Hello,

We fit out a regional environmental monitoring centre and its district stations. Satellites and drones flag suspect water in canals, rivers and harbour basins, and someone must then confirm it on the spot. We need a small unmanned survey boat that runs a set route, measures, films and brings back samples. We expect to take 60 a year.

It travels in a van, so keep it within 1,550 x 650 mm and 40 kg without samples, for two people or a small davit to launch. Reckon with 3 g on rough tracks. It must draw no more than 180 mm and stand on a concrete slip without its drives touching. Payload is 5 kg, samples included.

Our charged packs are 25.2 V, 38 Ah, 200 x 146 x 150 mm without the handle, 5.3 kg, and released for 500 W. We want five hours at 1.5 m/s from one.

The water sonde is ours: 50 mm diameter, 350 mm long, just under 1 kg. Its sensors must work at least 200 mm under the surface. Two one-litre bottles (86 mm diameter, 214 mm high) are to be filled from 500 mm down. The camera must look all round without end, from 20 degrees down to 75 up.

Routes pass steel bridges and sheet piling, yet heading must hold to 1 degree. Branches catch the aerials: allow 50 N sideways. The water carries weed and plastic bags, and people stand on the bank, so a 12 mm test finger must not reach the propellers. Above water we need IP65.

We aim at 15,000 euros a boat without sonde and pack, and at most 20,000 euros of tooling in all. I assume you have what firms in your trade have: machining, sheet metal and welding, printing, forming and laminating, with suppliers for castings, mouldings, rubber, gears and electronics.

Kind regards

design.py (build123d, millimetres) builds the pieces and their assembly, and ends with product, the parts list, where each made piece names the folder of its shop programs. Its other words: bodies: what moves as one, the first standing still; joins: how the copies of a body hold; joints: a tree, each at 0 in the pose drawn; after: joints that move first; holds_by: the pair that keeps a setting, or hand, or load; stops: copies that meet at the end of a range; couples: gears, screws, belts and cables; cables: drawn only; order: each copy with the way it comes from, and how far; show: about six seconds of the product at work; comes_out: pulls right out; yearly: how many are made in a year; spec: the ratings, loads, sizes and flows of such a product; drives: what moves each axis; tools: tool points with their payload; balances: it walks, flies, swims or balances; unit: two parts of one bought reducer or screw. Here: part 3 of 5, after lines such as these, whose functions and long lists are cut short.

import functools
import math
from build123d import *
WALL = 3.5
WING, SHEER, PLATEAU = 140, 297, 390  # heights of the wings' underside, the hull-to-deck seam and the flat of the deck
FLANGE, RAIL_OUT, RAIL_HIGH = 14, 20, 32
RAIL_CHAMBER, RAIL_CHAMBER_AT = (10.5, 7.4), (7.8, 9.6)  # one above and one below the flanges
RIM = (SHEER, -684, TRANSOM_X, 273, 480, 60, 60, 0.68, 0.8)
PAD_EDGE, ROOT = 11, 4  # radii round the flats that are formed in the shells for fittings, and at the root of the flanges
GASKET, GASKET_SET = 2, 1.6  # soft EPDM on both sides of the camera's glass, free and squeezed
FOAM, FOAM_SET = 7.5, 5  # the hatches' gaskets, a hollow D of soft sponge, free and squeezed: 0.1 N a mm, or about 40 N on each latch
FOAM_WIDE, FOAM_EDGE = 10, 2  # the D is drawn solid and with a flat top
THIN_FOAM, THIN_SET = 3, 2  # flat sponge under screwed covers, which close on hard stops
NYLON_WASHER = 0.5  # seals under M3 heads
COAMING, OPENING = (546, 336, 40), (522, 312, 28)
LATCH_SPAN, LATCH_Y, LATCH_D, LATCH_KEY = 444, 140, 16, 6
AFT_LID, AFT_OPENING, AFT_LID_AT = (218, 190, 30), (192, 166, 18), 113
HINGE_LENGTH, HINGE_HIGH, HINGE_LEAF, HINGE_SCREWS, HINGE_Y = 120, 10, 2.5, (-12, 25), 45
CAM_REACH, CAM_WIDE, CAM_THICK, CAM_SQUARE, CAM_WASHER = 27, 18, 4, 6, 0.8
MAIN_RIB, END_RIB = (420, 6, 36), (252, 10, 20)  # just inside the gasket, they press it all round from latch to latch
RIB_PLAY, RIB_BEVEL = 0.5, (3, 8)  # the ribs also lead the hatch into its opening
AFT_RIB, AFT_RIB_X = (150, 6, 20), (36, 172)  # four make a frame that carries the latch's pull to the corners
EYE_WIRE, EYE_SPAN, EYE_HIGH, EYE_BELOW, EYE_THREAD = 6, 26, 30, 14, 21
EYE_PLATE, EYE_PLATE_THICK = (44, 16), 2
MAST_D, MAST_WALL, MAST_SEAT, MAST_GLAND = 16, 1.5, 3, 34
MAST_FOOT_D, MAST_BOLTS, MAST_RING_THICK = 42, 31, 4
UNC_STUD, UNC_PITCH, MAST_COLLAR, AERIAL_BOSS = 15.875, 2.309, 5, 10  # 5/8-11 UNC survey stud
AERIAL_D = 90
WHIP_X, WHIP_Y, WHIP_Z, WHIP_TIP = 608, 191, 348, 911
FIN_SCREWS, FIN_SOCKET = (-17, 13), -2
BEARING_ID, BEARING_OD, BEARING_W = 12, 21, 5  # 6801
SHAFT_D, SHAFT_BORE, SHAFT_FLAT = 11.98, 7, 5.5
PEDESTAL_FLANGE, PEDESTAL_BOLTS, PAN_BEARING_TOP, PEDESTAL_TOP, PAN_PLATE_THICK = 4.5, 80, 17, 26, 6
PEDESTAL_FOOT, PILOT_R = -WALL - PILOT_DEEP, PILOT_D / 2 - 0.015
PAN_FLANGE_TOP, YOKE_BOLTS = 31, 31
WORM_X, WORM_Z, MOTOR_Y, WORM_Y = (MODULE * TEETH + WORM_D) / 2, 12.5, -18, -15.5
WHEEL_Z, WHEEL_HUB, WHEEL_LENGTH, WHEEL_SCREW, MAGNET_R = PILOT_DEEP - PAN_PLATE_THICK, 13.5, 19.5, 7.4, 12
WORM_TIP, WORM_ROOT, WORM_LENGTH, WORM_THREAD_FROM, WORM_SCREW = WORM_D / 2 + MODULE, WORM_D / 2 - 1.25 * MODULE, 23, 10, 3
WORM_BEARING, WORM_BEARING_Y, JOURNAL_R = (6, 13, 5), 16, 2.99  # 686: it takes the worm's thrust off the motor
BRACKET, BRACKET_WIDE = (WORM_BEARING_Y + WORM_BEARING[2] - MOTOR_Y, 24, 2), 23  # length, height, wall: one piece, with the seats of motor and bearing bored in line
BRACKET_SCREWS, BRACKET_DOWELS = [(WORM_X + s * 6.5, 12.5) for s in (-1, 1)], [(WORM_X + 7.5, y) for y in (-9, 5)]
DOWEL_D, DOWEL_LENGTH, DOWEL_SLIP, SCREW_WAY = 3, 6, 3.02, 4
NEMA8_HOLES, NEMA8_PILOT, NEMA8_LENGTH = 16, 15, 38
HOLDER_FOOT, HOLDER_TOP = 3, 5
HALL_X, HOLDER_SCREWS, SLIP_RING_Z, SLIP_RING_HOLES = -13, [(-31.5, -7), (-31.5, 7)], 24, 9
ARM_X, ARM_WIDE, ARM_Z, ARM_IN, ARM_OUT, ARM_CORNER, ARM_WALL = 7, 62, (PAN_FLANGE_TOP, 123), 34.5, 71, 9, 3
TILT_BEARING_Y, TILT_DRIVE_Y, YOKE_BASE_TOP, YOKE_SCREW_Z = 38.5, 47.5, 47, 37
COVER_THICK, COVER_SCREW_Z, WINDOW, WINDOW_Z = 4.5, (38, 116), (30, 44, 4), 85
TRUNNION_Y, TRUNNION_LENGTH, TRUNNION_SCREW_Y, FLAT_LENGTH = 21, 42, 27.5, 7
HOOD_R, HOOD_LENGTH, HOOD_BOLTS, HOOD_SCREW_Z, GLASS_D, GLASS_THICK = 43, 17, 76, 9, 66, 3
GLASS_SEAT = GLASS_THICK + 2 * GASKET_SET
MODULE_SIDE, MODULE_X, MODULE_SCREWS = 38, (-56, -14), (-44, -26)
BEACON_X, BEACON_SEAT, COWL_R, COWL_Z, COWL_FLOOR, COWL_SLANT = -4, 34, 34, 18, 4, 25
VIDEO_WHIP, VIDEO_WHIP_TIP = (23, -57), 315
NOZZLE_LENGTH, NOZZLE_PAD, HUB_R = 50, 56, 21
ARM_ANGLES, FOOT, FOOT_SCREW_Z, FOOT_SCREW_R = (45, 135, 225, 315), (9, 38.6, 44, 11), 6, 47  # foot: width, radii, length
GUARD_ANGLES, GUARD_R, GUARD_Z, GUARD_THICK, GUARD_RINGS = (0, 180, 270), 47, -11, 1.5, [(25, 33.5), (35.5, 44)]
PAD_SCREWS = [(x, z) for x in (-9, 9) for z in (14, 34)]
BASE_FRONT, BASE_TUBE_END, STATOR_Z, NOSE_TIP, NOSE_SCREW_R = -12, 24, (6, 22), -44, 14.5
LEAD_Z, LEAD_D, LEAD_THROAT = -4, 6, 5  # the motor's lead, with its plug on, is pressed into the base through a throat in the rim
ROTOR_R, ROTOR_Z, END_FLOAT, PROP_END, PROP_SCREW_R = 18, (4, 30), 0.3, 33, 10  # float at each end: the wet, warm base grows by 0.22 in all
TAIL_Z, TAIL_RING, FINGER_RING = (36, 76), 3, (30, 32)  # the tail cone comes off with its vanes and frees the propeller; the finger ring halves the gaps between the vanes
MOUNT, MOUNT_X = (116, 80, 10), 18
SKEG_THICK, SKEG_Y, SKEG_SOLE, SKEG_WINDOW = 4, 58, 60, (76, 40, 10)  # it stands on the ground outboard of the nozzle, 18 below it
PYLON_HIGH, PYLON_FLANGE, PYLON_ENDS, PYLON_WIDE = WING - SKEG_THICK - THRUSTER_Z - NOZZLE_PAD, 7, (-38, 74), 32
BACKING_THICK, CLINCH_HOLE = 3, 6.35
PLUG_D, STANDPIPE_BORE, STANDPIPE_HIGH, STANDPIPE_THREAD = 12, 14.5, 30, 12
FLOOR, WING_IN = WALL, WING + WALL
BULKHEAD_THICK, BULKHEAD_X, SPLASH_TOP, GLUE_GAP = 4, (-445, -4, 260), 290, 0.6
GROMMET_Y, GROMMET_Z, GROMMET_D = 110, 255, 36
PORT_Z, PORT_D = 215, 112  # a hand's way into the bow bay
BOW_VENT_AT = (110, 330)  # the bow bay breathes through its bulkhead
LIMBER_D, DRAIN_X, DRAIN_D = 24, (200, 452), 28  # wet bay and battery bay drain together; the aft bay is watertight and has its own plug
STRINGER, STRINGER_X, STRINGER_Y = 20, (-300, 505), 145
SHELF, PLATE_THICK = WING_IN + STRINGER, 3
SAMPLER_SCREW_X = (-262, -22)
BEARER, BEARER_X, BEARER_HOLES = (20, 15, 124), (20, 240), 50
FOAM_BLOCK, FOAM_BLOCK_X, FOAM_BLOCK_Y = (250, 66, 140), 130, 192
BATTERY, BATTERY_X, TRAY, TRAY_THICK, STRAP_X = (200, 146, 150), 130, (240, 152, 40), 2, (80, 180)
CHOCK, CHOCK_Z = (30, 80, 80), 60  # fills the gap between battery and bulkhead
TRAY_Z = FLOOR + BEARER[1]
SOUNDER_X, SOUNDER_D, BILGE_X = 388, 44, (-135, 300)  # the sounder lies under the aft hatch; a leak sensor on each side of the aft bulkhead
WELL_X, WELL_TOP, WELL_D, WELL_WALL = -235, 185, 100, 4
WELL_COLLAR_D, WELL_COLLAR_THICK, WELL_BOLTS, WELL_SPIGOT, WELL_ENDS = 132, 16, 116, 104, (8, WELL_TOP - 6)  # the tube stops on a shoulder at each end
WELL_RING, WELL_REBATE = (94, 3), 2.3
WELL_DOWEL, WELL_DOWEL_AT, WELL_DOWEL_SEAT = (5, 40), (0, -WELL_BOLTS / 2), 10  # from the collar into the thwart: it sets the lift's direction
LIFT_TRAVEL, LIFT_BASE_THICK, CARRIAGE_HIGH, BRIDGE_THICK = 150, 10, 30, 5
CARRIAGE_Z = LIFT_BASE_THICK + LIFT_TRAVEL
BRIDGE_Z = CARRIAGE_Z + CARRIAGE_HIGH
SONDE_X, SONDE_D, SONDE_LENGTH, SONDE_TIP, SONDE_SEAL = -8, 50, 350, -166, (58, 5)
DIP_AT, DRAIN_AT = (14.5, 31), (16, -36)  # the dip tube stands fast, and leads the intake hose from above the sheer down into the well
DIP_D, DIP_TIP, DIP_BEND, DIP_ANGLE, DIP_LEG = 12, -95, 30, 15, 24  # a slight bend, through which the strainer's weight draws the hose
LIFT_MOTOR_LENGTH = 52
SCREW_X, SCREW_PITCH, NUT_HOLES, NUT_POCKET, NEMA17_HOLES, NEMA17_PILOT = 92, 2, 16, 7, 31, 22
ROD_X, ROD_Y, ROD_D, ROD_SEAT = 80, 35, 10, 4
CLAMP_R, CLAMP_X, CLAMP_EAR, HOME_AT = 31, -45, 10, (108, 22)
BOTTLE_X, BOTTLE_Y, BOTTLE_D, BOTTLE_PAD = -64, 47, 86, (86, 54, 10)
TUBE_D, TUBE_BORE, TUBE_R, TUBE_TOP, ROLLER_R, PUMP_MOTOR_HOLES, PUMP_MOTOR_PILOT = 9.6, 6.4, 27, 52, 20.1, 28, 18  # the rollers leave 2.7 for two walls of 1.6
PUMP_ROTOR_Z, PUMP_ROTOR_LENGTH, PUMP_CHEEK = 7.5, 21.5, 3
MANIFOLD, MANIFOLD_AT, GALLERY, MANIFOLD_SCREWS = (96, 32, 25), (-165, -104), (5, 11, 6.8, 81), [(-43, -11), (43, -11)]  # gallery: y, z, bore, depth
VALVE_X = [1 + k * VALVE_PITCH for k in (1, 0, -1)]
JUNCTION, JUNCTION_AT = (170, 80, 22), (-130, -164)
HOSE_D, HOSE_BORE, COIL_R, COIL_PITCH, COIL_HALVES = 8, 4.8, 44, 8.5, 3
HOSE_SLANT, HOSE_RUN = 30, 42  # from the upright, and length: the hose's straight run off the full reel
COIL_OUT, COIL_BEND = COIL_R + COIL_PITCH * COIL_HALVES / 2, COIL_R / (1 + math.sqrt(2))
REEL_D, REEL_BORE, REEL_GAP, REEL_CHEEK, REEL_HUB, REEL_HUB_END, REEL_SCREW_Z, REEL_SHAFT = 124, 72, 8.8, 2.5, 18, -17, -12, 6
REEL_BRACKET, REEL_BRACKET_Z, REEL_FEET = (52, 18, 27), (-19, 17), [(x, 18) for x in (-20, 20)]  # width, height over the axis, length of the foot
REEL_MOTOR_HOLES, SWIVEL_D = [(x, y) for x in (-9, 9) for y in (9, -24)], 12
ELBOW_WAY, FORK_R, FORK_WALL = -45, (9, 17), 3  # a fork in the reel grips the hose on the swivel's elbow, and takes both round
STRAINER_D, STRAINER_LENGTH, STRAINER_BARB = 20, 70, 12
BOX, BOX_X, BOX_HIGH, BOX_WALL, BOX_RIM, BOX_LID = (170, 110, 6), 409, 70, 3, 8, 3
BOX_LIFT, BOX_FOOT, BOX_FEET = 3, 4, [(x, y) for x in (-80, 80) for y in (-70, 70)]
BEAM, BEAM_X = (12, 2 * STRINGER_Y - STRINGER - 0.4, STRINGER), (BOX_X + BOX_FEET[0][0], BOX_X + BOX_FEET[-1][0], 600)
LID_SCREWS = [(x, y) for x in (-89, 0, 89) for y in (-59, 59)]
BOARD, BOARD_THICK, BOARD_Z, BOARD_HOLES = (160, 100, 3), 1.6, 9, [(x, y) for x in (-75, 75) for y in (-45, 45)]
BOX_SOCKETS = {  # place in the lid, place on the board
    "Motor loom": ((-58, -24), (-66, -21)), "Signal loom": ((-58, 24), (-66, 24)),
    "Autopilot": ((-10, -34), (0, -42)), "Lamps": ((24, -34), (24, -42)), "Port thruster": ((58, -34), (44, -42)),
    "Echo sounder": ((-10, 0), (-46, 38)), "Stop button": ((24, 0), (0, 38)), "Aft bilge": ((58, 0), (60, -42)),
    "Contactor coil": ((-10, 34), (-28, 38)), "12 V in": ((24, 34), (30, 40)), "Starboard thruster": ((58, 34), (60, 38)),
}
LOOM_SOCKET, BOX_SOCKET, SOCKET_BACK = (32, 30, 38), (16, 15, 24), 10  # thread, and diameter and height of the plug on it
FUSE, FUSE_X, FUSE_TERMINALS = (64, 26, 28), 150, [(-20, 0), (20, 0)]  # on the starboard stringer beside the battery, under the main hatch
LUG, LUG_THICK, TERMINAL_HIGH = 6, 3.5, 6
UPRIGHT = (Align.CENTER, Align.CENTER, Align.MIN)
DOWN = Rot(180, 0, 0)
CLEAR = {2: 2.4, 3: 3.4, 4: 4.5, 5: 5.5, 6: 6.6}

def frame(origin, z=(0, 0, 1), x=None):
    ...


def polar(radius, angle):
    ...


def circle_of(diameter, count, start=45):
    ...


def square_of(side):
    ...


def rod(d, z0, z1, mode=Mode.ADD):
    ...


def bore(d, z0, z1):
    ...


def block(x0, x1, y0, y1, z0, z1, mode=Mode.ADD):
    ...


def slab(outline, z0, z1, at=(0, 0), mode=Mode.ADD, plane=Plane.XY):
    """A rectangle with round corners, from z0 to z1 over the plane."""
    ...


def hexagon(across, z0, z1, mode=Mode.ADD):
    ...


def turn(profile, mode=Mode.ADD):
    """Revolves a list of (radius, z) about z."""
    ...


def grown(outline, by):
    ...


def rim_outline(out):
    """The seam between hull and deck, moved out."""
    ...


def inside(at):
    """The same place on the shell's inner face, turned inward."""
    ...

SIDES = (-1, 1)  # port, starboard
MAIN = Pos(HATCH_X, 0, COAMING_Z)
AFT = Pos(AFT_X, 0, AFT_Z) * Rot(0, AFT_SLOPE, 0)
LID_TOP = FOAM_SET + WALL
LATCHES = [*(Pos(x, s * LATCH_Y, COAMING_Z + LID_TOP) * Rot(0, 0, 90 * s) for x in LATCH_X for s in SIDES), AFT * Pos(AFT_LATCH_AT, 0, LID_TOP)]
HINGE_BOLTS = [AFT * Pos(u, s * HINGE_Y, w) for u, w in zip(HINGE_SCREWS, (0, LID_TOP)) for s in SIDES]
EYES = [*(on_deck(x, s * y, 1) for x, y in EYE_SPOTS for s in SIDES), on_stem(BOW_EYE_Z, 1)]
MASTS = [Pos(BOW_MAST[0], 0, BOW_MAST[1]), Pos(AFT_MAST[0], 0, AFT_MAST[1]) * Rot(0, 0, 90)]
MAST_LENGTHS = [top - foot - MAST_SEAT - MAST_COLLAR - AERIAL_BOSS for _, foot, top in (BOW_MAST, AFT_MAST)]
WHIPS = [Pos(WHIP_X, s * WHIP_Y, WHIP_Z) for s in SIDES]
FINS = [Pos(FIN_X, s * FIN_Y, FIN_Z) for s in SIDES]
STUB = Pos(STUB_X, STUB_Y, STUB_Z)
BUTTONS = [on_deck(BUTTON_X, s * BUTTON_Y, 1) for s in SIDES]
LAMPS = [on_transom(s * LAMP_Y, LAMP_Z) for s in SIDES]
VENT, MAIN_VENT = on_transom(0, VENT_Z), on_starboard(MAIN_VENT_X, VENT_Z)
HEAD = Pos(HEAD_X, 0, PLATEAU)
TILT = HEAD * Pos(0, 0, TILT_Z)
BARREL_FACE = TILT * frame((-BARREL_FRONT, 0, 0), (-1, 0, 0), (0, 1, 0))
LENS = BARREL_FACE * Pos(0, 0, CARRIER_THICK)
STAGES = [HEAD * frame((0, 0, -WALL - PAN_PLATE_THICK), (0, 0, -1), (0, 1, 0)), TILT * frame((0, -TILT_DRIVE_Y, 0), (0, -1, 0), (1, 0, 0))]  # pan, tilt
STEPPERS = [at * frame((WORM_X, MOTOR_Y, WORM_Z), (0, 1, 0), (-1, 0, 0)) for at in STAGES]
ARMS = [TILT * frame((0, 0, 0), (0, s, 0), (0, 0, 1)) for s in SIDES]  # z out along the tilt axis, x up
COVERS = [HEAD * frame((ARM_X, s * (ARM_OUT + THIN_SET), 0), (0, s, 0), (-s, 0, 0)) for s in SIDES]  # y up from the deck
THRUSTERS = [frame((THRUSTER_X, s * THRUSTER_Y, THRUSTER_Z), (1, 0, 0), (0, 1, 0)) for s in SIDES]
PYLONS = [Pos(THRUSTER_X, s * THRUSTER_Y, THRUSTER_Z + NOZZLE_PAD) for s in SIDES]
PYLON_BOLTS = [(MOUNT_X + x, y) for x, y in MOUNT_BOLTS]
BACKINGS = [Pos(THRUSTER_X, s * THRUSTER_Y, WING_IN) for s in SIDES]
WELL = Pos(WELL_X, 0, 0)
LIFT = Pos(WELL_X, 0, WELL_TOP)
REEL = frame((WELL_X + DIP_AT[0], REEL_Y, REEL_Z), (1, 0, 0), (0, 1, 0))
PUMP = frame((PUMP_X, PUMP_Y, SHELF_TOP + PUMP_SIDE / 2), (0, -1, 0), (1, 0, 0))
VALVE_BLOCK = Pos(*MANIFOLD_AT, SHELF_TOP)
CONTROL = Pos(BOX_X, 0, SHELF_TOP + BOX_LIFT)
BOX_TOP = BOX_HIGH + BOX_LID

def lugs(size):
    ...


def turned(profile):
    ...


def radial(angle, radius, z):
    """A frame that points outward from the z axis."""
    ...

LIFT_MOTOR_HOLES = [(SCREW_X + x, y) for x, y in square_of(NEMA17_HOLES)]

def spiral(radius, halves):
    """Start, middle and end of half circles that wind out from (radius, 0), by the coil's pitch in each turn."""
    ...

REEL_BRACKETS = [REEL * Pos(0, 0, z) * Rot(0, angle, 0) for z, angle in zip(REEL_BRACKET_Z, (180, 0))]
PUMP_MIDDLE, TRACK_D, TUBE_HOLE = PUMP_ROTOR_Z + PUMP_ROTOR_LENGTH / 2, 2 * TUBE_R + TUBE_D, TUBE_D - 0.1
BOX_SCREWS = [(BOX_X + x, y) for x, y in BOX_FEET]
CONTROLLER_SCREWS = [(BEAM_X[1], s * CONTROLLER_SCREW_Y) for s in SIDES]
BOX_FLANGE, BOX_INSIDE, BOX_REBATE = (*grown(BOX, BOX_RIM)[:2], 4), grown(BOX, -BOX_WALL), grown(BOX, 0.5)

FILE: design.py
def make_control_box():
    with BuildPart() as box:
        slab(BOX, 0, BOX_HIGH)
        slab(BOX_FLANGE, BOX_HIGH - 9, BOX_HIGH)
        for x, y in BOX_FEET:
            slab((16, 30, 6), -BOX_LIFT, BOX_FOOT, (x - math.copysign(2, x), y - math.copysign(9, y)))
        slab(BOX_INSIDE, BOX_WALL, BOX_HIGH, mode=Mode.SUBTRACT)
        slab(BOX_REBATE, BOX_HIGH - THIN_SET, BOX_HIGH, mode=Mode.SUBTRACT)  # the gasket lies inside the screws
        with Locations(*BOX_FEET):
            bore(CLEAR[4], -BOX_LIFT, BOX_FOOT)
        with Locations(*BOARD_HOLES):
            rod(7.5, BOX_WALL, BOARD_Z)
            bore(4, BOX_WALL - 1, BOARD_Z)
        with Locations(*LID_SCREWS):
            bore(4, BOX_HIGH - 7, BOX_HIGH)
    return box.part


def make_box_gasket():
    with BuildPart() as gasket:
        slab(grown(BOX_REBATE, -0.2), 0, THIN_FOAM)
        slab(BOX_INSIDE, 0, THIN_FOAM, mode=Mode.SUBTRACT)
    return gasket.part


LID_SOCKETS = [spot for spot, _ in BOX_SOCKETS.values()]


def make_box_lid():
    with BuildPart() as lid:
        slab(BOX_FLANGE, 0, BOX_LID)
        with Locations(*LID_SCREWS):
            bore(CLEAR[3], 0, BOX_LID)
        for (thread, _, _), spots in ((LOOM_SOCKET, LID_SOCKETS[:2]), (BOX_SOCKET, LID_SOCKETS[2:])):
            with Locations(*spots):
                bore(thread + 0.4, 0, BOX_LID)
    return lid.part


def make_control_board():
    with BuildPart() as board:
        slab(BOARD, 0, BOARD_THICK)
        with Locations(*BOARD_HOLES):
            bore(3.2, 0, BOARD_THICK)
    return board.part


# ======== Bought pieces ========
def make_cap_screw(m, length):
    head = {2: 3.8, 3: 5.5, 4: 7, 5: 8.5}[m]
    with BuildPart() as screw:
        rod(m, -length, 0)
        rod(head, 0, m)
        hexagon(0.8 * m, 0.45 * m, m, Mode.SUBTRACT)
    return screw.part


def make_button_screw(m, length):
    head, high = {3: 5.7, 4: 7.6, 5: 9.5, 6: 10.5}[m] / 2, 0.55 * m
    with BuildPart() as screw:
        turn([(0, -length), (m / 2, -length), (m / 2, 0), (head, 0), (head, 0.15 * high), (0.8 * head, 0.6 * high), (0.45 * head, high), (0, high)])
        hexagon(0.63 * m, 0.4 * high, high, Mode.SUBTRACT)
    return screw.part


def make_tapping_screw(d, length):
    return turned([(0, -length), (0.1 * d, -length), (d / 2, 0.8 * d - length), (d / 2, 0), (0.95 * d, 0), (0.95 * d, 0.45 * d), (0.6 * d, 0.83 * d), (0, 0.83 * d)])


def make_set_screw(m, length):
    with BuildPart() as screw:
        rod(m, -length, 0)
        hexagon(m / 2, -0.4 * length, 0, Mode.SUBTRACT)
    return screw.part


def make_nut(m, across, high):
    with BuildPart() as nut:
        hexagon(across, 0, high)
        bore(m, 0, high)
    return nut.part


def make_sleeve(d, inner, z0, z1):
    """Inserts, bearing rings and plain seals."""
    with BuildPart() as sleeve:
        rod(d, z0, z1)
        bore(inner, z0, z1)
    return sleeve.part


def make_pin(d, length):
    with BuildPart() as pin:
        rod(d, 0, length)
    return pin.part


def make_lip_seal(shaft, d, wide):
    r = shaft / 2
    return turned([(d / 2, 0), (d / 2, wide), (r + 0.6, wide), (r - 0.1, wide / 2), (r + 0.6, 0.2 * wide), (r + 1.2, 0.7 * wide), (d / 2 - 1, 0.7 * wide), (d / 2 - 1, 0)])


def make_o_ring(inner, cord):
    with BuildPart() as ring:
        Torus((inner + cord) / 2, cord / 2)
    return ring.part


def make_inspection_port():
    r = PORT_D / 2
    with BuildPart() as port:
        turn([(r - 3, -12), (r, -12), (r, 0), (r + 12, 0), (r + 12, 3), (r + 2, 5), (0, 5), (0, 2), (r - 3, 2)])
        block(-35, 35, -3, 3, 5, 14)  # the lid's grip
    return port.part


def make_gland():
    with BuildPart() as gland:
        rod(12, -8, 0)
        hexagon(15, 0, 3.5)
        turn([(0, 3.5), (5.6, 3.5), (5.6, 5.5), (8.25, 5.5), (8.25, 16), (5.6, 22), (0, 22)])
        bore(6.5, -8, 22)
    return gland.part


def make_panel_socket(thread, plug, high):
    """It goes through the lid from below and seals on its flange; it is drawn with its plug on."""
    return turned([(0, -BOX_LID - SOCKET_BACK), (thread / 2 + 3, -BOX_LID - SOCKET_BACK), (thread / 2 + 3, -BOX_LID), (thread / 2, -BOX_LID), (thread / 2, 7), (plug / 2, 7), (plug / 2, high - 5), (plug / 4, high), (0, high)])


def make_drain_socket():
    with BuildPart() as socket:
        turn([(8, -1), (11.1, -1), (11.1, -WALL), (DRAIN_D / 2, -WALL), (DRAIN_D / 2, 0), (22, 0), (22, 2), (12, 2), (12, 7), (8, 7)])
        block(-22, 22, -2.5, 2.5, 0.5, 7, Mode.SUBTRACT)  # the water's way in, at the floor
    return socket.part


def make_drain_plug():
    with BuildPart() as plug:
        rod(22, -WALL, -1)
        rod(16, -1, 7)
        hexagon(LATCH_KEY, -WALL, 2, Mode.SUBTRACT)
    return plug.part


def make_closed_nut():
    return turned([(2.5, -1.4), (CLINCH_HOLE / 2, -1.4), (CLINCH_HOLE / 2, 0), (4.4, 0), (4.4, 11), (0, 11), (0, 9.5), (2.5, 9.5)])


PLUG_LENGTH, PLUG_NOSE = PYLON_HIGH + SKEG_THICK + WALL + STANDPIPE_HIGH + 3, 13.5


def make_thruster_plug():
    shoulder = PLUG_LENGTH - PLUG_NOSE
    return turned([(0, 0), (PLUG_D / 2, 0), (PLUG_D / 2, shoulder), (4, shoulder), (4, PLUG_LENGTH - 1), (3, PLUG_LENGTH), (0, PLUG_LENGTH)])


def make_thruster_socket():
    with BuildPart() as socket:
        hexagon(20, 0, 6)
        turn([(5.5, -10), (8, -10), (8, 12), (5, 18), (0, 18), (0, 0), (4, 0), (4, -8.5)])
        bore(8, -10, 3.5)
    return socket.part


def hatch_gasket(opening):
    half = FOAM_WIDE / 2
    with BuildSketch() as line:
        RectangleRounded(*grown(opening, half + 1))
    with BuildPart() as gasket:
        with BuildSketch(Plane.YZ.shift_origin((0, opening[1] / 2 + half + 1, 0))):
            section = Rectangle(FOAM_WIDE, FOAM, align=(Align.CENTER, Align.MIN))
            fillet(section.vertices().group_by(Axis.Y)[-1], FOAM_EDGE)
        sweep(path=line.sketch.wire())
    return gasket.part


def make_main_gasket():
    return hatch_gasket(OPENING)


def make_aft_gasket():
    return hatch_gasket(AFT_OPENING)


def make_rub_rail():
    seam = rim_outline(0)
    side = Plane((0, RIM[3], SHEER), x_dir=(0, 1, 0), z_dir=(1, 0, 0))
    with BuildPart() as rail:
        with BuildSketch(side):
            with Locations((RAIL_OUT / 2 - 4, 0)):
                RectangleRounded(RAIL_OUT + 8, RAIL_HIGH, 12)
            with Locations((0.5, 0)):
                Rectangle(20, 2 * RAIL_HIGH, align=(Align.MAX, Align.CENTER), mode=Mode.SUBTRACT)
            Rectangle(2 * FLANGE + 1, 2 * WALL, mode=Mode.SUBTRACT)
            Rectangle(*[(WALL + ROOT) * math.sqrt(2)] * 2, rotation=45, mode=Mode.SUBTRACT)
            with Locations(*((RAIL_CHAMBER_AT[0], s * RAIL_CHAMBER_AT[1]) for s in SIDES)):
                SlotOverall(*RAIL_CHAMBER, mode=Mode.SUBTRACT)
        sweep(path=seam)
    return rail.part


def make_latch_housing():
    grip = LID_TOP + WALL
    return turned([(5, 0.2 - grip), (LATCH_D / 2, 0.2 - grip), (LATCH_D / 2, 0), (11, 0), (11, 1.2), (9.5, 2.5), (6.6, 2.5), (6.6, 0), (5, 0)])


def make_latch_spindle():
    grip = LID_TOP + WALL
    with BuildPart() as spindle:
        rod(13, 0, 2.5)
        rod(9.9, -grip, 0)
        block(-CAM_SQUARE / 2, CAM_SQUARE / 2, -CAM_SQUARE / 2, CAM_SQUARE / 2, 0.2 - grip - CAM_THICK, -grip)
        hexagon(LATCH_KEY, -2.5, 2.5, Mode.SUBTRACT)
        bore(4, -grip - CAM_THICK, -4)
    return spindle.part


HINGE_OPENS = 105


def make_fixed_leaf():
    half, (out, up) = HINGE_LENGTH / 2, polar(1, HINGE_OPENS)
    stop = [(r * out - up, HINGE_HIGH + r * up + out) for r in (3, 7)]
    with BuildPart() as leaf:
        block(-20, -1, -half, half, 0, HINGE_LEAF)
        with Locations(frame((0, 0, HINGE_HIGH), (0, 1, 0))):
            rod(3, -half, half)
            for s in SIDES:
                rod(8, s * 20, s * half)
        for s in SIDES:
            block(-4, -1, s * 20, s * half, 0, HINGE_HIGH)
            with BuildSketch(Plane.XZ.offset(s * 26)):
                Polygon(*stop, (stop[1][0] - 3, stop[1][1]), (-9, HINGE_LEAF), (-2, HINGE_LEAF), align=None)
            extrude(amount=6, both=True)
        with Locations(*((HINGE_SCREWS[0], s * HINGE_Y) for s in SIDES)):
            bore(CLEAR[4], 0, HINGE_LEAF)
    return leaf.part


def make_moving_leaf():
    with BuildPart() as leaf:
        block(4.3, 31, -HINGE_LENGTH / 2, HINGE_LENGTH / 2, LID_TOP, LID_TOP + HINGE_LEAF)
        block(0, 5, -19.9, 19.9, LID_TOP, LID_TOP + HINGE_LEAF)
        with Locations(frame((0, 0, HINGE_HIGH), (0, 1, 0))):
            rod(8, -19.9, 19.9)
            bore(3.1, -20, 20)
        with Locations(*((HINGE_SCREWS[1], s * HINGE_Y) for s in SIDES)):
            bore(CLEAR[4], LID_TOP, LID_TOP + HINGE_LEAF)
    return leaf.part


def make_satellite_aerial():
    r = AERIAL_D / 2
    with BuildPart() as aerial:
        with BuildSketch(Plane.XZ):
            with BuildLine():
                Polyline((0, 26), (0, -AERIAL_BOSS), (12, -AERIAL_BOSS), (14, -2), (r - 2, 0), (r, 2), (r, 6))
                Bezier((r, 6), (0.75 * r, 12), (0.55 * r, 26), (0, 26))
            make_face()
        revolve(axis=Axis.Z)
        bore(UNC_STUD, -AERIAL_BOSS, 7)
        with Locations((MAST_GLAND, 0)):
            rod(12, -18, 1)  # TNC socket with its plug
    return aerial.part


def make_panel_fitting(m, below, profile):
    """A fitting that stands on a panel and is held by a lock nut: its thread, and the outline of its head."""
    return turned([(0, -below), (m / 2, -below), (m / 2, 0), *profile, (0, profile[-1][1])])


def make_whip():
    top = WHIP_TIP - WHIP_Z
    return turned([(8, 4), (10.5, 4), (10.5, 26), (9, 28), (9, 70), (7.5, 76), (5.5, top - 3), (3.5, top), (0, top), (0, 16), (8, 16)])


def make_stepper_case(side, length, pilot, holes, m, shaft):
    with BuildPart() as case:
        block(-side / 2, side / 2, -side / 2, side / 2, -length, 0)
        chamfer(case.edges().filter_by(Axis.Z), side / 20)
        rod(pilot, 0, 1.5)
        bore(shaft + 0.1, 3 - length, 1.5)
        with Locations(*square_of(holes)):
            bore(m, -2 * m, 0)
    return case.part


def make_flatted_shaft(d, z0, z1, flat_from):
    with BuildPart() as shaft:
        rod(d - 0.01, z0, z1)
        block(-d, d, d / 2 - 0.5, d, flat_from, z1, Mode.SUBTRACT)
    return shaft.part


def make_home_switch():
    with BuildPart() as switch:
        Box(6, 10, 8, align=UPRIGHT)
    return switch.part


def make_slip_ring_case():
    with BuildPart() as case:
        rod(24, 0, 2)
        rod(12.5, 2, 20)
        bore(7.1, 0, 16)
        with Locations(*((0, s * SLIP_RING_HOLES) for s in SIDES)):
            bore(2.4, 0, 2)
    return case.part


def make_camera_module():
    half, (front, back) = MODULE_SIDE / 2, MODULE_X
    with BuildPart() as module:
        slab((MODULE_SIDE, MODULE_SIDE, 3), front + 6, back, plane=Plane.YZ)
        with Locations(frame((front, 0, 0), (1, 0, 0))):
            rod(32, 0, 6)
            bore(24, 0, 2)
        with Locations(*((x, 0) for x in MODULE_SCREWS)):
            bore(3, -half, 6 - half)
    return module.part


def make_beacon():
    with BuildPart() as beacon:
        rod(52, 0, 26)
        fillet(beacon.edges().sort_by(Axis.Z)[0], 1)
        with Locations((0, 0, 20)):
            Sphere(26)
        split(bisect_by=Plane.XY, keep=Keep.TOP)
        rod(8, -COWL_FLOOR - 8, 0)
    return beacon.part


def make_thruster_stator():
    z0, z1 = STATOR_Z
    with BuildPart() as stator:
        rod(15, z0, z1)
        with PolarLocations(0, 12):
            block(7, 13, -1.7, 1.7, z0, z1)
            block(12.5, 13.7, -2.8, 2.8, z0 + 2, z1 - 2)
        bore(10, z0, z1)
    return stator.part


def make_thruster_rotor():
    z0, z1 = ROTOR_Z
    with BuildPart() as rotor:
        rod(2 * ROTOR_R, z0, z1)
        bore(2 * ROTOR_R - 3, z0, z1 - 4)
        with PolarLocations(0, 14):
            block(14.4, 16.8, -2.5, 2.5, z0 + 3, z1 - 9)
        rod(9, BASE_TUBE_END + 1 + END_FLOAT, z1)
        rod(4.99, BASE_FRONT - 8, z1)
        block(2, 3, -3, 3, BASE_FRONT - 8, BASE_FRONT - 1.5, Mode.SUBTRACT)
        with Locations(*((s * PROP_SCREW_R, 0) for s in SIDES)):
            bore(3, z1 - 4, z1)
    return rotor.part


def make_grommet(hole, inner, t):
    r = hole / 2
    return turned([(inner / 2, -2.5), (r + 1, -2.5), (r + 2.5, 0), (r, 0), (r, t), (r + 1, t), (r - 1, t + 2.5), (inner / 2, t + 2.5)])


BATTERY_PLUG, BATTERY_HANDLE, HANDLE_BAR = (82, 44), (132, 50), (18, 10)  # the handle stands across the pack, between the straps


def make_battery():
    (span, high), (wide, thick) = BATTERY_HANDLE, HANDLE_BAR
    with BuildPart() as handle:
        for inset, mode in ((0, Mode.ADD), (thick, Mode.SUBTRACT)):
            slab(grown((span, 2 * high, 18), -inset), -wide / 2, wide / 2, (0, BATTERY[2]), mode, Plane.YZ)
    with BuildPart() as pack:
        Box(*BATTERY, align=UPRIGHT)
        fillet(pack.edges(), 4)
        add(handle.part)
        slab((26, 14, 3), BATTERY[2], BATTERY[2] + 16, BATTERY_PLUG)  # XT90 socket with its plug
    return pack.part


def make_battery_strap():
    wide, top = TRAY[1] / 2, TRAY_THICK + BATTERY[2]
    with BuildPart() as strap:
        with BuildSketch(Plane.YZ) as loop:
            Polygon((-wide, 0), (wide, 0), (wide, TRAY[2]), (BATTERY[1] / 2, top), (-BATTERY[1] / 2, top), (-wide, TRAY[2]), align=None)
            held = loop.sketch_local
            offset(amount=1.2)
            add(held, mode=Mode.SUBTRACT)
        extrude(amount=12.5, both=True)
        block(-15, 15, -20, 20, top + 0.6, top + 9)
    return strap.part


def make_sounder():
    return turned([(0, -WALL), (SOUNDER_D / 2, -WALL), (SOUNDER_D / 2, 0), (34, 0), (34, 5), (SOUNDER_D / 2, 7), (SOUNDER_D / 2, 45), (7, 48), (7, 60), (0, 60)])


def make_bilge_switch():
    with BuildPart() as switch:
        slab((20, 34, 3), 0, 16)
    return switch.part


def make_sonde():
    r = SONDE_D / 2
    with BuildPart() as sonde:
        turn([(0, 0), (r - 2, 0), (r, 2), (r, SONDE_LENGTH - 2), (r - 2, SONDE_LENGTH), (7, SONDE_LENGTH), (7, SONDE_LENGTH + 8), (0, SONDE_LENGTH + 8)])
        bore(SONDE_D - 5, 4, 80)
        with PolarLocations(0, 5):
            block(15, 30, -7, 7, 10, 70, Mode.SUBTRACT)
        with PolarLocations(13, 5):
            rod(12, 24, 80)
    return sonde.part


def make_strainer():
    """Its shoulder, on z = 0, stops against the dip tube; the cone under it finds the well."""
    r, end = STRAINER_D / 2, -STRAINER_LENGTH
    with BuildPart() as strainer:
        turn([(0, end), (r - 2, end), (r, end + 2), (r, -12), (DIP_D / 2, 0), (2.7, 0), (2.7, STRAINER_BARB), (2, STRAINER_BARB), (2, end + 24), (r - 1.5, end + 24), (r - 1.5, end + 3), (0, end + 3)])
        with PolarLocations(0, 10):
            block(r - 3, r + 1, -0.6, 0.6, end + 5, end + 22, Mode.SUBTRACT)
    return strainer.part


def make_hose_bush():
    r = DIP_D / 2
    return turned([(r - 1.6, -8), (r - 1.05, -8), (r - 1.05, 0), (r + 1, 0), (r + 1, 2.5), (r - 0.4, 2.5), (r - 1.6, 0)])


def make_intake_hose():
    """The part of the hose that lies on the reel."""
    start, bend = polar(8, ELBOW_WAY), polar(COIL_BEND, ELBOW_WAY)
    with BuildPart() as hose:
        with BuildLine():
            Line(start, bend)
            TangentArc(bend, (COIL_R, 0), tangent=bend)
            for arc in spiral(COIL_R, COIL_HALVES):
                ThreePointArc(*arc)
        with BuildSketch(Plane(start, z_dir=start)):
            Circle(HOSE_D / 2)
            Circle(HOSE_BORE / 2, mode=Mode.SUBTRACT)
        sweep()
    return hose.part


SWIVEL_BODY, SWIVEL_THREAD = 9, 10


def make_swivel_case():
    with BuildPart() as case:
        hexagon(17, -SWIVEL_BODY, 0)
        rod(SWIVEL_D, 0, SWIVEL_THREAD)
        barb(SWIVEL_THREAD)
        bore(8.05, -SWIVEL_BODY, 5)
        bore(4.5, 5, SWIVEL_THREAD + 15)
    return case.part


def make_swivel_elbow():
    top = REEL_BRACKET_Z[1] + 5
    with BuildPart() as elbow:
        rod(12, -4, 5)
        rod(8, 5, top)
        with Locations(radial(ELBOW_WAY, 0, 0)):
            rod(HOSE_BORE + 0.6, 0, COIL_BEND - 1)
            bore(4.2, 0, COIL_BEND)
        bore(4.5, -2.5, top)
    return elbow.part


REEL_MOTOR_END = -80


def make_reel_motor_case():
    with BuildPart() as case:
        block(-16, 16, -31, 15, -25, 0)
        with Locations(frame((0, 0, -12.5), (0, 1, 0))):
            rod(24.4, REEL_MOTOR_END, -31)  # motor and encoder
        rod(SWIVEL_D, 0, 1.5)
        bore(REEL_SHAFT + 0.1, -20, 1.5)
        with Locations(*REEL_MOTOR_HOLES):
            bore(3, -7, 0)
    return case.part


BARB_HIGH = 20


def barb(z):
    turn([(0, z), (3.2, z), (3.2, z + 9), (3.7, z + 9), (3, z + 15), (0, z + 15)])


def make_hose_barb():
    with BuildPart() as fitting:
        rod(8, -7, 0)
        hexagon(12, 0, BARB_HIGH - 15)
        barb(BARB_HIGH - 15)
        bore(4.5, -7, BARB_HIGH)
    return fitting.part


def make_hose_coupler():
    with BuildPart() as fitting:
        turn([(0, 0), (3.2, 0), (3.2, -4), (3.7, -4), (3, -10), (0, -10)])
        rod(12, 0, BARB_HIGH - 15)
        barb(BARB_HIGH - 15)
        bore(4.5, -10, BARB_HIGH)
    return fitting.part


VALVE_HIGH = 58


def make_valve():
    with BuildPart() as valve:
        rod(8, -7, 0)
        hexagon(17, 0, 7)
        rod(22, 7, VALVE_HIGH - 15)
        barb(VALVE_HIGH - 15)
        block(-4, 4, -16, -10, 26, 36)
        bore(4.5, -7, 10)
        bore(4.5, 30, VALVE_HIGH)
    return valve.part


def make_lift_motor_case():
    with BuildPart() as case:
        add(make_stepper_case(42, LIFT_MOTOR_LENGTH, NEMA17_PILOT, NEMA17_HOLES, 3, 12))
        turn([(19, -14), (32, -14), (32, -12), (19, -12)], Mode.SUBTRACT)  # ahead of this neck, a pair of angular-contact bearings takes the screw's thrust
        rod(38, -LIFT_MOTOR_LENGTH - 24, -LIFT_MOTOR_LENGTH)  # holding brake
    return case.part


def make_lead_nut():
    with BuildPart() as nut:
        rod(22, 0, 3.5)
        rod(10.2, -11.5, 0)
        bore(8.05, -11.5, 3.5)
        with Locations(*circle_of(NUT_HOLES, 4)):
            bore(3.4, 0, 3.5)
    return nut.part


def make_lead_screw():
    with BuildPart() as screw:
        rod(8, 0, BRIDGE_Z + BRIDGE_THICK)
        rod(6, -12, 0)
    return screw.part


GUIDE_ROD = BRIDGE_Z - LIFT_BASE_THICK + ROD_SEAT


def make_guide_rod():
    with BuildPart() as guide:
        rod(ROD_D - 0.01, 0, GUIDE_ROD)
        bore(5, 0, 15)
        bore(5, GUIDE_ROD - 15, GUIDE_ROD)
    return guide.part


PUMP_MOTOR_LENGTH = 92  # with its encoder


def make_pump_motor_case():
    with BuildPart() as case:
        rod(36, -28, 0)
        rod(34, -PUMP_MOTOR_LENGTH, -28)
        rod(PUMP_MOTOR_PILOT, 0, 2)
        bore(8.1, -20, 2)
        with Locations(*circle_of(PUMP_MOTOR_HOLES, 4)):
            bore(3, -6, 0)
    return case.part


def make_pump_tube():
    with BuildPart() as hose:
        with BuildLine():
            Line((-TUBE_R, TUBE_TOP), (-TUBE_R, 0))
            ThreePointArc((-TUBE_R, 0), (0, -TUBE_R), (TUBE_R, 0))
            Line((TUBE_R, 0), (TUBE_R, TUBE_TOP))
        with BuildSketch(Plane((-TUBE_R, TUBE_TOP, 0), z_dir=(0, 1, 0))):
            Circle(TUBE_D / 2)
            Circle(TUBE_BORE / 2, mode=Mode.SUBTRACT)
        sweep()
    return hose.part


BOTTLE_HIGH = 214


def make_bottle():
    r = BOTTLE_D / 2
    return turned([(0, 0), (r - 4, 0), (r, 4), (r, 182), (24, 198), (24, BOTTLE_HIGH), (22, BOTTLE_HIGH), (22, 197), (r - 1.2, 181), (r - 1.2, 5), (r - 5, 1.5), (0, 1.5)])


COUPLING_HIGH = 38

def make_bottle_cap():
    with BuildPart() as cap:
        turn([(0, 0), (24, 0), (24, -13), (27, -13), (27, 2), (26, 3), (5, 3), (5, 16), (4, 17), (0, 17)])
        bore(4.5, 0, 17)
        with Locations((16, 0)):
            rod(10, -16, 9)  # float vent, which shuts when the bottle is full
    return cap.part


def make_quick_coupling():
    """It lets go at a press of its button; both halves then shut, and the bottle lifts out with its cap on."""
    with BuildPart() as coupling:
        rod(18, 3, COUPLING_HIGH - 15)
        block(-13, -8, -5, 5, 5, 13)
        barb(COUPLING_HIGH - 15)
        bore(10, 3, 17)
        bore(4.5, 17, COUPLING_HIGH)
    return coupling.part


JUNCTION_TERMINALS, JUNCTION_PLUG = [(x, y) for y in (26, 0, -26) for x in range(-72, 25, 24)], (15, 14)  # M12: diameter and height
JUNCTION_LOOMS, LOOM_PLUG = [(62, 21), (62, -21)], (LOOM_SOCKET[1], 26)


def make_unit(size, terminals, stud=(9, TERMINAL_HIGH)):
    """A boxed electric unit with two lugs, and its sockets or studs on top."""
    with BuildPart() as unit:
        slab((*size[:2], 3), 0, size[2])
        slab((size[0] + 4 * LUG, 14, 4), 0, LUG_THICK)
        with Locations(*lugs(size)):
            bore(CLEAR[3], 0, LUG_THICK)
        with Locations(*terminals):
            rod(stud[0], size[2], size[2] + stud[1])
    return unit.part


def make_junction_block():
    with BuildPart() as junction:
        add(make_unit(JUNCTION, JUNCTION_TERMINALS, JUNCTION_PLUG))
        with Locations(*JUNCTION_LOOMS):
            rod(LOOM_PLUG[0], JUNCTION[2], JUNCTION[2] + LOOM_PLUG[1])
    return junction.part


# ======== Assembly ========
BULKHEADS = [frame((x, 0, 0), (1, 0, 0), (0, 1, 0)) for x in BULKHEAD_X]
MAIN_RIBS, END_RIBS = ([MAIN * Rot(0, 0, angle + turn_by) * Pos(0, (rib[1] - across) / 2 + RIB_PLAY, FOAM_SET) * DOWN for angle in (0, 180)]
                       for rib, across, turn_by in ((MAIN_RIB, OPENING[1], 0), (END_RIB, OPENING[0], 90)))
AFT_RIBS = [AFT * Pos(0, 0, FOAM_SET) * at * DOWN for at in (*(Pos(AFT_LID_AT, s * (AFT_RIB[0] + AFT_RIB[1]) / 2) for s in SIDES), *(Pos(x, 0) * Rot(0, 0, 90) for x in AFT_RIB_X))]
CAMS = [at * Pos(0, 0, -LID_TOP - WALL - CAM_THICK) for at in LATCHES]
BOW_VENT = BULKHEADS[0] * Pos(*BOW_VENT_AT)
DRAINS = [Pos(x, 0, FLOOR) for x in DRAIN_X]
FUSE_AT = Pos(FUSE_X, STRINGER_Y, SHELF)
TAIL_SCREWS = [at * Pos(*polar(GUARD_R, a), NOZZLE_LENGTH) for at in THRUSTERS for a in GUARD_ANGLES]
THRUSTER_SOCKETS = [at * Pos(LEAD_Z, 0, STANDPIPE_HIGH) for at in BACKINGS]
COVER_SCREWS = [at * Pos(0, z, COVER_THICK) for at in COVERS for z in COVER_SCREW_Z]
MODULE_SEATS = [TILT * Pos(x, 0, -MODULE_SIDE / 2 - 6) * DOWN for x in MODULE_SCREWS]
WORM_BEARINGS = [at * Pos(0, 0, WORM_BEARING_Y - MOTOR_Y) for at in STEPPERS]
MAST_TOPS = [at * Pos(0, 0, MAST_SEAT + length) for at, length in zip(MASTS, MAST_LENGTHS)]
AERIALS = [at * Pos(0, 0, MAST_COLLAR + AERIAL_BOSS) for at in MAST_TOPS]
PAN_BEARINGS = [HEAD * Pos(0, 0, z) for z in (PAN_BEARING_TOP - BEARING_W, PEDESTAL_FOOT)]
CARRIAGE = LIFT * Pos(0, 0, CARRIAGE_Z)
ROLLERS = [PUMP * Pos(*p, PUMP_ROTOR_Z) for p in circle_of(2 * ROLLER_R, 3, 270)]
COUPLERS = [PUMP * frame((s * TUBE_R, TUBE_TOP, PUMP_MIDDLE), (0, 1, 0)) for s in SIDES]
BARBS = [VALVE_BLOCK * frame((MANIFOLD[0] / 2, *GALLERY[:2]), (1, 0, 0)), LIFT * Pos(*DRAIN_AT, LIFT_BASE_THICK)]
VALVES = [VALVE_BLOCK * Pos(x, GALLERY[0], MANIFOLD[2]) for x in VALVE_X]
BOTTLES = [Pos(BOTTLE_X, s * BOTTLE_Y, FLOOR + BOTTLE_PAD[2]) for s in SIDES]
CAPS = [at * Pos(0, 0, BOTTLE_HIGH) for at in BOTTLES]
WOUND = Rot(0, 0, 180 - HOSE_SLANT - 180 * COIL_HALVES)
REEL_MOTOR, SWIVEL = REEL * Pos(0, 0, REEL_BRACKET_Z[0] - PLATE_THICK), REEL_BRACKETS[1]
INTAKE = LIFT * Pos(*DIP_AT, DIP_TIP)
SOCKETS = [CONTROL * Pos(*p, BOX_TOP) for p in LID_SOCKETS]

PLACES = {
    # Shells and hatches
    "Hull": [Location()],
    "Deck": [Location()],
    "Rub rail": [Location()],
    "Main gasket": [MAIN],
    "Main hatch": [MAIN],
    "Main rib": MAIN_RIBS,
    "End rib": END_RIBS,
    "Aft gasket": [AFT * Pos(AFT_LID_AT, 0)],
    "Aft hatch": [AFT],
    "Aft rib": AFT_RIBS,
    "Fixed leaf": [AFT],
    "Moving leaf": [AFT],
    "Hinge screw": [at * Pos(0, 0, HINGE_LEAF) for at in HINGE_BOLTS],
    "Hinge nut": [inside(at) for at in HINGE_BOLTS],
    "Latch housing": LATCHES,
    "Latch spindle": LATCHES,
    "Latch nut": [inside(at) for at in LATCHES],
    "Latch cam": CAMS,
    "Cam washer": [at * DOWN for at in CAMS],
    "Cam screw": [at * DOWN * Pos(0, 0, CAM_WASHER) for at in CAMS],
    # Inner structure
    "Bow bulkhead": [BULKHEADS[0]],
    "Splash bulkhead": [BULKHEADS[1]],
    "Aft bulkhead": [BULKHEADS[2]],
    "Grommet": [*(at * Pos(-GROMMET_Y, GROMMET_Z) for at in BULKHEADS), BULKHEADS[2] * Pos(GROMMET_Y, GROMMET_Z)],
    "Inspection port": [BULKHEADS[0] * Pos(0, PORT_Z, BULKHEAD_THICK)],
    "Stringer": [Pos(0, s * STRINGER_Y, WING_IN) for s in SIDES],
    "Stringer insert": [Pos(x, s * STRINGER_Y, SHELF) for s in SIDES for x in SAMPLER_SCREW_X],
    "Cross beam": [Pos(x, 0, WING_IN) for x in BEAM_X],
    "Beam insert": [Pos(*p, SHELF) for p in BOX_SCREWS + CONTROLLER_SCREWS],
    "Bearer": [Pos(x, 0, FLOOR) for x in BEARER_X],
    "Bearer insert": [Pos(x, s * BEARER_HOLES, TRAY_Z) for x in BEARER_X for s in SIDES],
    "Buoyancy block": [Pos(FOAM_BLOCK_X, s * FOAM_BLOCK_Y, WING_IN) for s in SIDES],
    "Battery tray": [Pos(BATTERY_X, 0, TRAY_Z)],
    "Tray screw": [Pos(x, s * BEARER_HOLES, TRAY_Z + TRAY_THICK) for x in BEARER_X for s in SIDES],
    "Battery": [Pos(BATTERY_X, 0, TRAY_Z + TRAY_THICK)],
    "Battery chock": [Pos(BATTERY_X + s * (BATTERY[0] + CHOCK[0]) / 2, 0, CHOCK_Z) for s in SIDES],
    "Battery strap": [Pos(x, 0, TRAY_Z) for x in STRAP_X],
    "Echo sounder": [Pos(SOUNDER_X, 0, FLOOR)],
    "Bilge switch": [Pos(x, 0, FLOOR) for x in BILGE_X],
    # Deck and transom fittings
    "Eye": EYES,
    "Eye plate": [side for at in EYES for side in (at, inside(at))],
    "Eye nut": [at * Pos(s * EYE_SPAN / 2, 0, EYE_PLATE_THICK) for at in EYES for s in SIDES],
    "Eye lock nut": [inside(at) * Pos(s * EYE_SPAN / 2, 0, EYE_PLATE_THICK) for at in EYES for s in SIDES],
    "Mast foot": MASTS,
    "Mast ring": [inside(at) for at in MASTS],
    "Mast screw": [at * Pos(*p, 4) for at in MASTS for p in circle_of(MAST_BOLTS, 3, 60)],
    "Bow mast": [MASTS[0] * Pos(0, 0, MAST_SEAT)],
    "Stern mast": [MASTS[1] * Pos(0, 0, MAST_SEAT)],
    "Mast head": MAST_TOPS,
    "Satellite aerial": AERIALS,
    "Coax gland": [at * Pos(MAST_GLAND, 0) for at in MASTS],
    "Gland nut": [inside(at * Pos(MAST_GLAND, 0)) for at in MASTS],
    "Whip socket": WHIPS,
    "Socket nut": [inside(at) for at in WHIPS],
    "Whip": WHIPS,
    "Fin": FINS,
    "Fin insert": [at * Pos(x, 0) * DOWN for at in FINS for x in FIN_SCREWS],
    "Fin screw": [inside(at * Pos(x, 0)) for at in FINS for x in FIN_SCREWS],
    "Cellular aerial": [at * Pos(FIN_SOCKET, 0) for at in FINS],
    "Handset aerial": [STUB],
    "Aerial nut": [inside(STUB), HEAD * Pos(*VIDEO_WHIP, ARM_Z[1] - ARM_WALL) * DOWN],
    "Power button": BUTTONS[:1],
    "Stop button": BUTTONS[1:],
    "Button nut": [inside(at) for at in BUTTONS],
    "Red lamp": [LAMPS[0]],
    "Green lamp": [LAMPS[1]],
    "Vent": [VENT, BOW_VENT * Pos(0, 0, BULKHEAD_THICK)],
    "Transom nut": [inside(at) for at in (*LAMPS, VENT)],
    "Bow vent nut": [BOW_VENT * DOWN],
    "Main vent": [MAIN_VENT],
    "Main vent nut": [inside(MAIN_VENT)],
    "Drain socket": DRAINS,
    "Drain plug": DRAINS,
    # Thrusters
    "Nozzle": THRUSTERS,
    "Nozzle insert": [at * frame((x, NOZZLE_PAD, z), (0, 1, 0)) for at in THRUSTERS for x, z in PAD_SCREWS],
    "Stator base": THRUSTERS,
    "Thruster bush": [at * end for at in THRUSTERS for end in (Pos(0, 0, BASE_FRONT) * DOWN, Pos(0, 0, BASE_TUBE_END))],
    "Thruster stator": THRUSTERS,
    "Thruster rotor": THRUSTERS,
    "Thrust collar": [at * Pos(0, 0, BASE_FRONT - 1 - END_FLOAT) * DOWN for at in THRUSTERS],
    "Collar screw": [at * radial(0, 5, BASE_FRONT - 4 - END_FLOAT) for at in THRUSTERS],
    "Port propeller": THRUSTERS[:1],
    "Starboard propeller": THRUSTERS[1:],
    "Propeller screw": [at * Pos(s * PROP_SCREW_R, 0, PROP_END) for at in THRUSTERS for s in SIDES],
    "Nose cone": THRUSTERS,
    "Nose screw": [at * Pos(s * NOSE_SCREW_R, 0, BASE_FRONT - 3) * DOWN for at in THRUSTERS for s in SIDES],
    "Foot screw": [at * radial(a, FOOT_SCREW_R, FOOT_SCREW_Z) for at in THRUSTERS for a in ARM_ANGLES],
    "Weed guard": [at * Pos(0, 0, GUARD_Z - GUARD_THICK) for at in THRUSTERS],
    "Guard screw": [at * Pos(*polar(GUARD_R, a), GUARD_Z - GUARD_THICK) * DOWN for at in THRUSTERS for a in GUARD_ANGLES],
    "Tail cone": THRUSTERS,
    "Tail insert": TAIL_SCREWS,
    "Tail screw": [at * Pos(0, 0, TAIL_RING) for at in TAIL_SCREWS],
    "Pylon": PYLONS,
    "Pylon screw": [at * Pos(z, x, 6) for at in PYLONS for x, z in PAD_SCREWS],
    "Thruster plug": [at * Pos(LEAD_Z, 0) for at in PYLONS],
    "Skeg": [at * Pos(MOUNT_X, 0, -WALL) * Rot(0, 0, 90 + 90 * s) * DOWN for at, s in zip(BACKINGS, SIDES)],
    "Thruster backing": BACKINGS,
    "Closed nut": [at * Pos(*p, BACKING_THICK) for at in BACKINGS for p in PYLON_BOLTS],
    "Thruster bolt": [at * Pos(*p, PYLON_HIGH - PYLON_FLANGE) * DOWN for at in PYLONS for p in PYLON_BOLTS],
    "Standpipe": [at * Pos(LEAD_Z, 0) for at in BACKINGS],
    "Thruster socket": THRUSTER_SOCKETS,
    # Camera head: pan
    "Pedestal": [HEAD],
    "Pedestal screw": [HEAD * Pos(*p, PEDESTAL_FLANGE) for p in circle_of(PEDESTAL_BOLTS, 4)],
    "Pan plate": STAGES[:1],
    "Pan outer ring": PAN_BEARINGS,
    "Pan inner ring": PAN_BEARINGS,
    "Bearing spacer": [HEAD * Pos(0, 0, PEDESTAL_FOOT + BEARING_W)],
    "Pan seal": [HEAD * Pos(0, 0, PEDESTAL_TOP - 5)],
    "Pan shaft": [HEAD],
    "Slip ring holder": STAGES[:1],
    "Holder screw": [STAGES[0] * Pos(*p, HOLDER_FOOT) for p in HOLDER_SCREWS],
    "Slip ring case": [STAGES[0] * Pos(0, 0, SLIP_RING_Z)],
    "Slip ring rotor": [STAGES[0] * Pos(0, 0, SLIP_RING_Z - 12)],
    "Slip ring screw": [STAGES[0] * Pos(0, s * SLIP_RING_HOLES, SLIP_RING_Z + 2) for s in SIDES],
    # Camera head: the two worm stages
    "Worm wheel": [at * Pos(0, 0, WHEEL_Z) for at in STAGES],
    "Wheel screw": [at * radial(90, SHAFT_FLAT + 3, WHEEL_Z + WHEEL_SCREW) for at in STAGES],
    "Magnet": [*(at * Pos(-MAGNET_R, 0, WHEEL_Z + WHEEL_HUB) for at in STAGES), CARRIAGE * Pos(*HOME_AT, CARRIAGE_HIGH) * DOWN],
    "Home switch": [*(at * Pos(HALL_X, 0) for at in STAGES), LIFT * Pos(*HOME_AT, BRIDGE_Z + BRIDGE_THICK)],
    "Motor bracket": STAGES,
    "Bracket dowel": [at * Pos(*p, BRACKET[2] - DOWEL_LENGTH) for at in STAGES for p in BRACKET_DOWELS],
    "Bracket screw": [at * Pos(*p, BRACKET[2]) for at in STAGES for p in BRACKET_SCREWS],
    "Worm outer ring": WORM_BEARINGS,
    "Worm inner ring": WORM_BEARINGS,
    "Stepper case": STEPPERS,
    "Stepper shaft": STEPPERS,
    "Stepper screw": [at * Pos(*p, BRACKET[2]) for at in STEPPERS for p in square_of(NEMA8_HOLES)],
    "Worm": [at * Pos(0, 0, WORM_Y - MOTOR_Y) for at in STEPPERS],
    "Worm screw": [at * radial(90, 5.5, WORM_Y - MOTOR_Y + WORM_SCREW) for at in STEPPERS],
    # Camera head: yoke and camera
    "Yoke": [HEAD],
    "Yoke screw": [HEAD * Pos(*p, YOKE_SCREW_Z) for p in circle_of(YOKE_BOLTS, 4)],
    "Bracket insert": [STAGES[1] * Pos(*p) for p in BRACKET_SCREWS],
    "Cover insert": [at * Pos(0, z) for at in COVERS for z in COVER_SCREW_Z],
    "Tilt seal": [at * Pos(0, 0, ARM_IN + 3) * DOWN for at in ARMS],
    "Tilt outer ring": [at * Pos(0, 0, TILT_BEARING_Y) for at in ARMS],
    "Tilt inner ring": [at * Pos(0, 0, TILT_BEARING_Y) for at in ARMS],
    "Arm gasket": [at * Pos(0, 0, -THIN_SET) for at in COVERS],
    "Arm cover": COVERS,
    "Arm window": [at * Pos(0, WINDOW_Z, COVER_THICK - 1.5) for at in COVERS],
    "Cover washer": COVER_SCREWS,
    "Cover screw": [at * Pos(0, 0, NYLON_WASHER) for at in COVER_SCREWS],
    "Video whip": [HEAD * Pos(*VIDEO_WHIP, ARM_Z[1])],
    "Barrel": [TILT],
    "Trunnion": [at * Pos(0, 0, TRUNNION_Y) for at in ARMS],
    "Trunnion insert": [TILT * Pos(0, s * TRUNNION_SCREW_Y, 12) for s in SIDES],
    "Trunnion screw": [TILT * Pos(0, s * TRUNNION_SCREW_Y, SHAFT_FLAT + 6) for s in SIDES],
    "Stop collar": [ARMS[1] * Pos(0, 0, TILT_DRIVE_Y + WHEEL_Z)],
    "Stop screw": [ARMS[1] * radial(0, SHAFT_FLAT + 8, TILT_DRIVE_Y + WHEEL_Z + WHEEL_SCREW)],
    "Camera module": [TILT],
    "Camera carrier": [LENS * Rot(180, 0, 0)],
    "Module washer": MODULE_SEATS,
    "Module screw": [at * Pos(0, 0, NYLON_WASHER) for at in MODULE_SEATS],
    "Glass gasket": [LENS * Pos(0, 0, z) for z in (0, GLASS_SEAT - GASKET)],
    "Glass": [LENS * Pos(0, 0, GASKET_SET)],
    "Hood": [LENS],
    "Hood insert": [BARREL_FACE * Pos(*p) for p in circle_of(HOOD_BOLTS, 4)],
    "Hood screw": [LENS * Pos(*p, HOOD_SCREW_Z) for p in circle_of(HOOD_BOLTS, 4)],
    "Beacon insert": [TILT * Pos(BEACON_X, 0, BEACON_SEAT)],
    "Beacon cowl": [TILT * Pos(BEACON_X, 0, BEACON_SEAT)],
    "Beacon": [TILT * Pos(BEACON_X, 0, BEACON_SEAT + COWL_FLOOR)],
    # Probe well and lift
    "Well tube": [WELL * Pos(0, 0, WELL_ENDS[0])],
    "Well foot": [WELL],
    "Thwart": [WELL * Pos(0, 0, WING_IN)],
    "Well collar": [LIFT],
    "Well dowel": [LIFT * Pos(*WELL_DOWEL_AT, WELL_DOWEL_SEAT - WELL_COLLAR_THICK) * DOWN],
    "Well ring": [WELL * Pos(0, 0, WELL_TOP - WELL_REBATE / 2)],
    "Lift base": [LIFT],
    "Well screw": [LIFT * Pos(*p, LIFT_BASE_THICK) for p in circle_of(WELL_BOLTS, 4)],
    "Sonde seal": [LIFT * Pos(SONDE_X, 0, LIFT_BASE_THICK - SONDE_SEAL[1])],
    "Lift motor case": [LIFT * Pos(SCREW_X, 0)],
    "Lift motor rotor": [LIFT * Pos(SCREW_X, 0)],
    "Lift motor screw": [LIFT * Pos(*p, LIFT_BASE_THICK - 3.5) for p in LIFT_MOTOR_HOLES],
    "Lead screw": [LIFT * Pos(SCREW_X, 0)],
    "Lead nut": [CARRIAGE * Pos(SCREW_X, 0, CARRIAGE_HIGH - NUT_POCKET)],
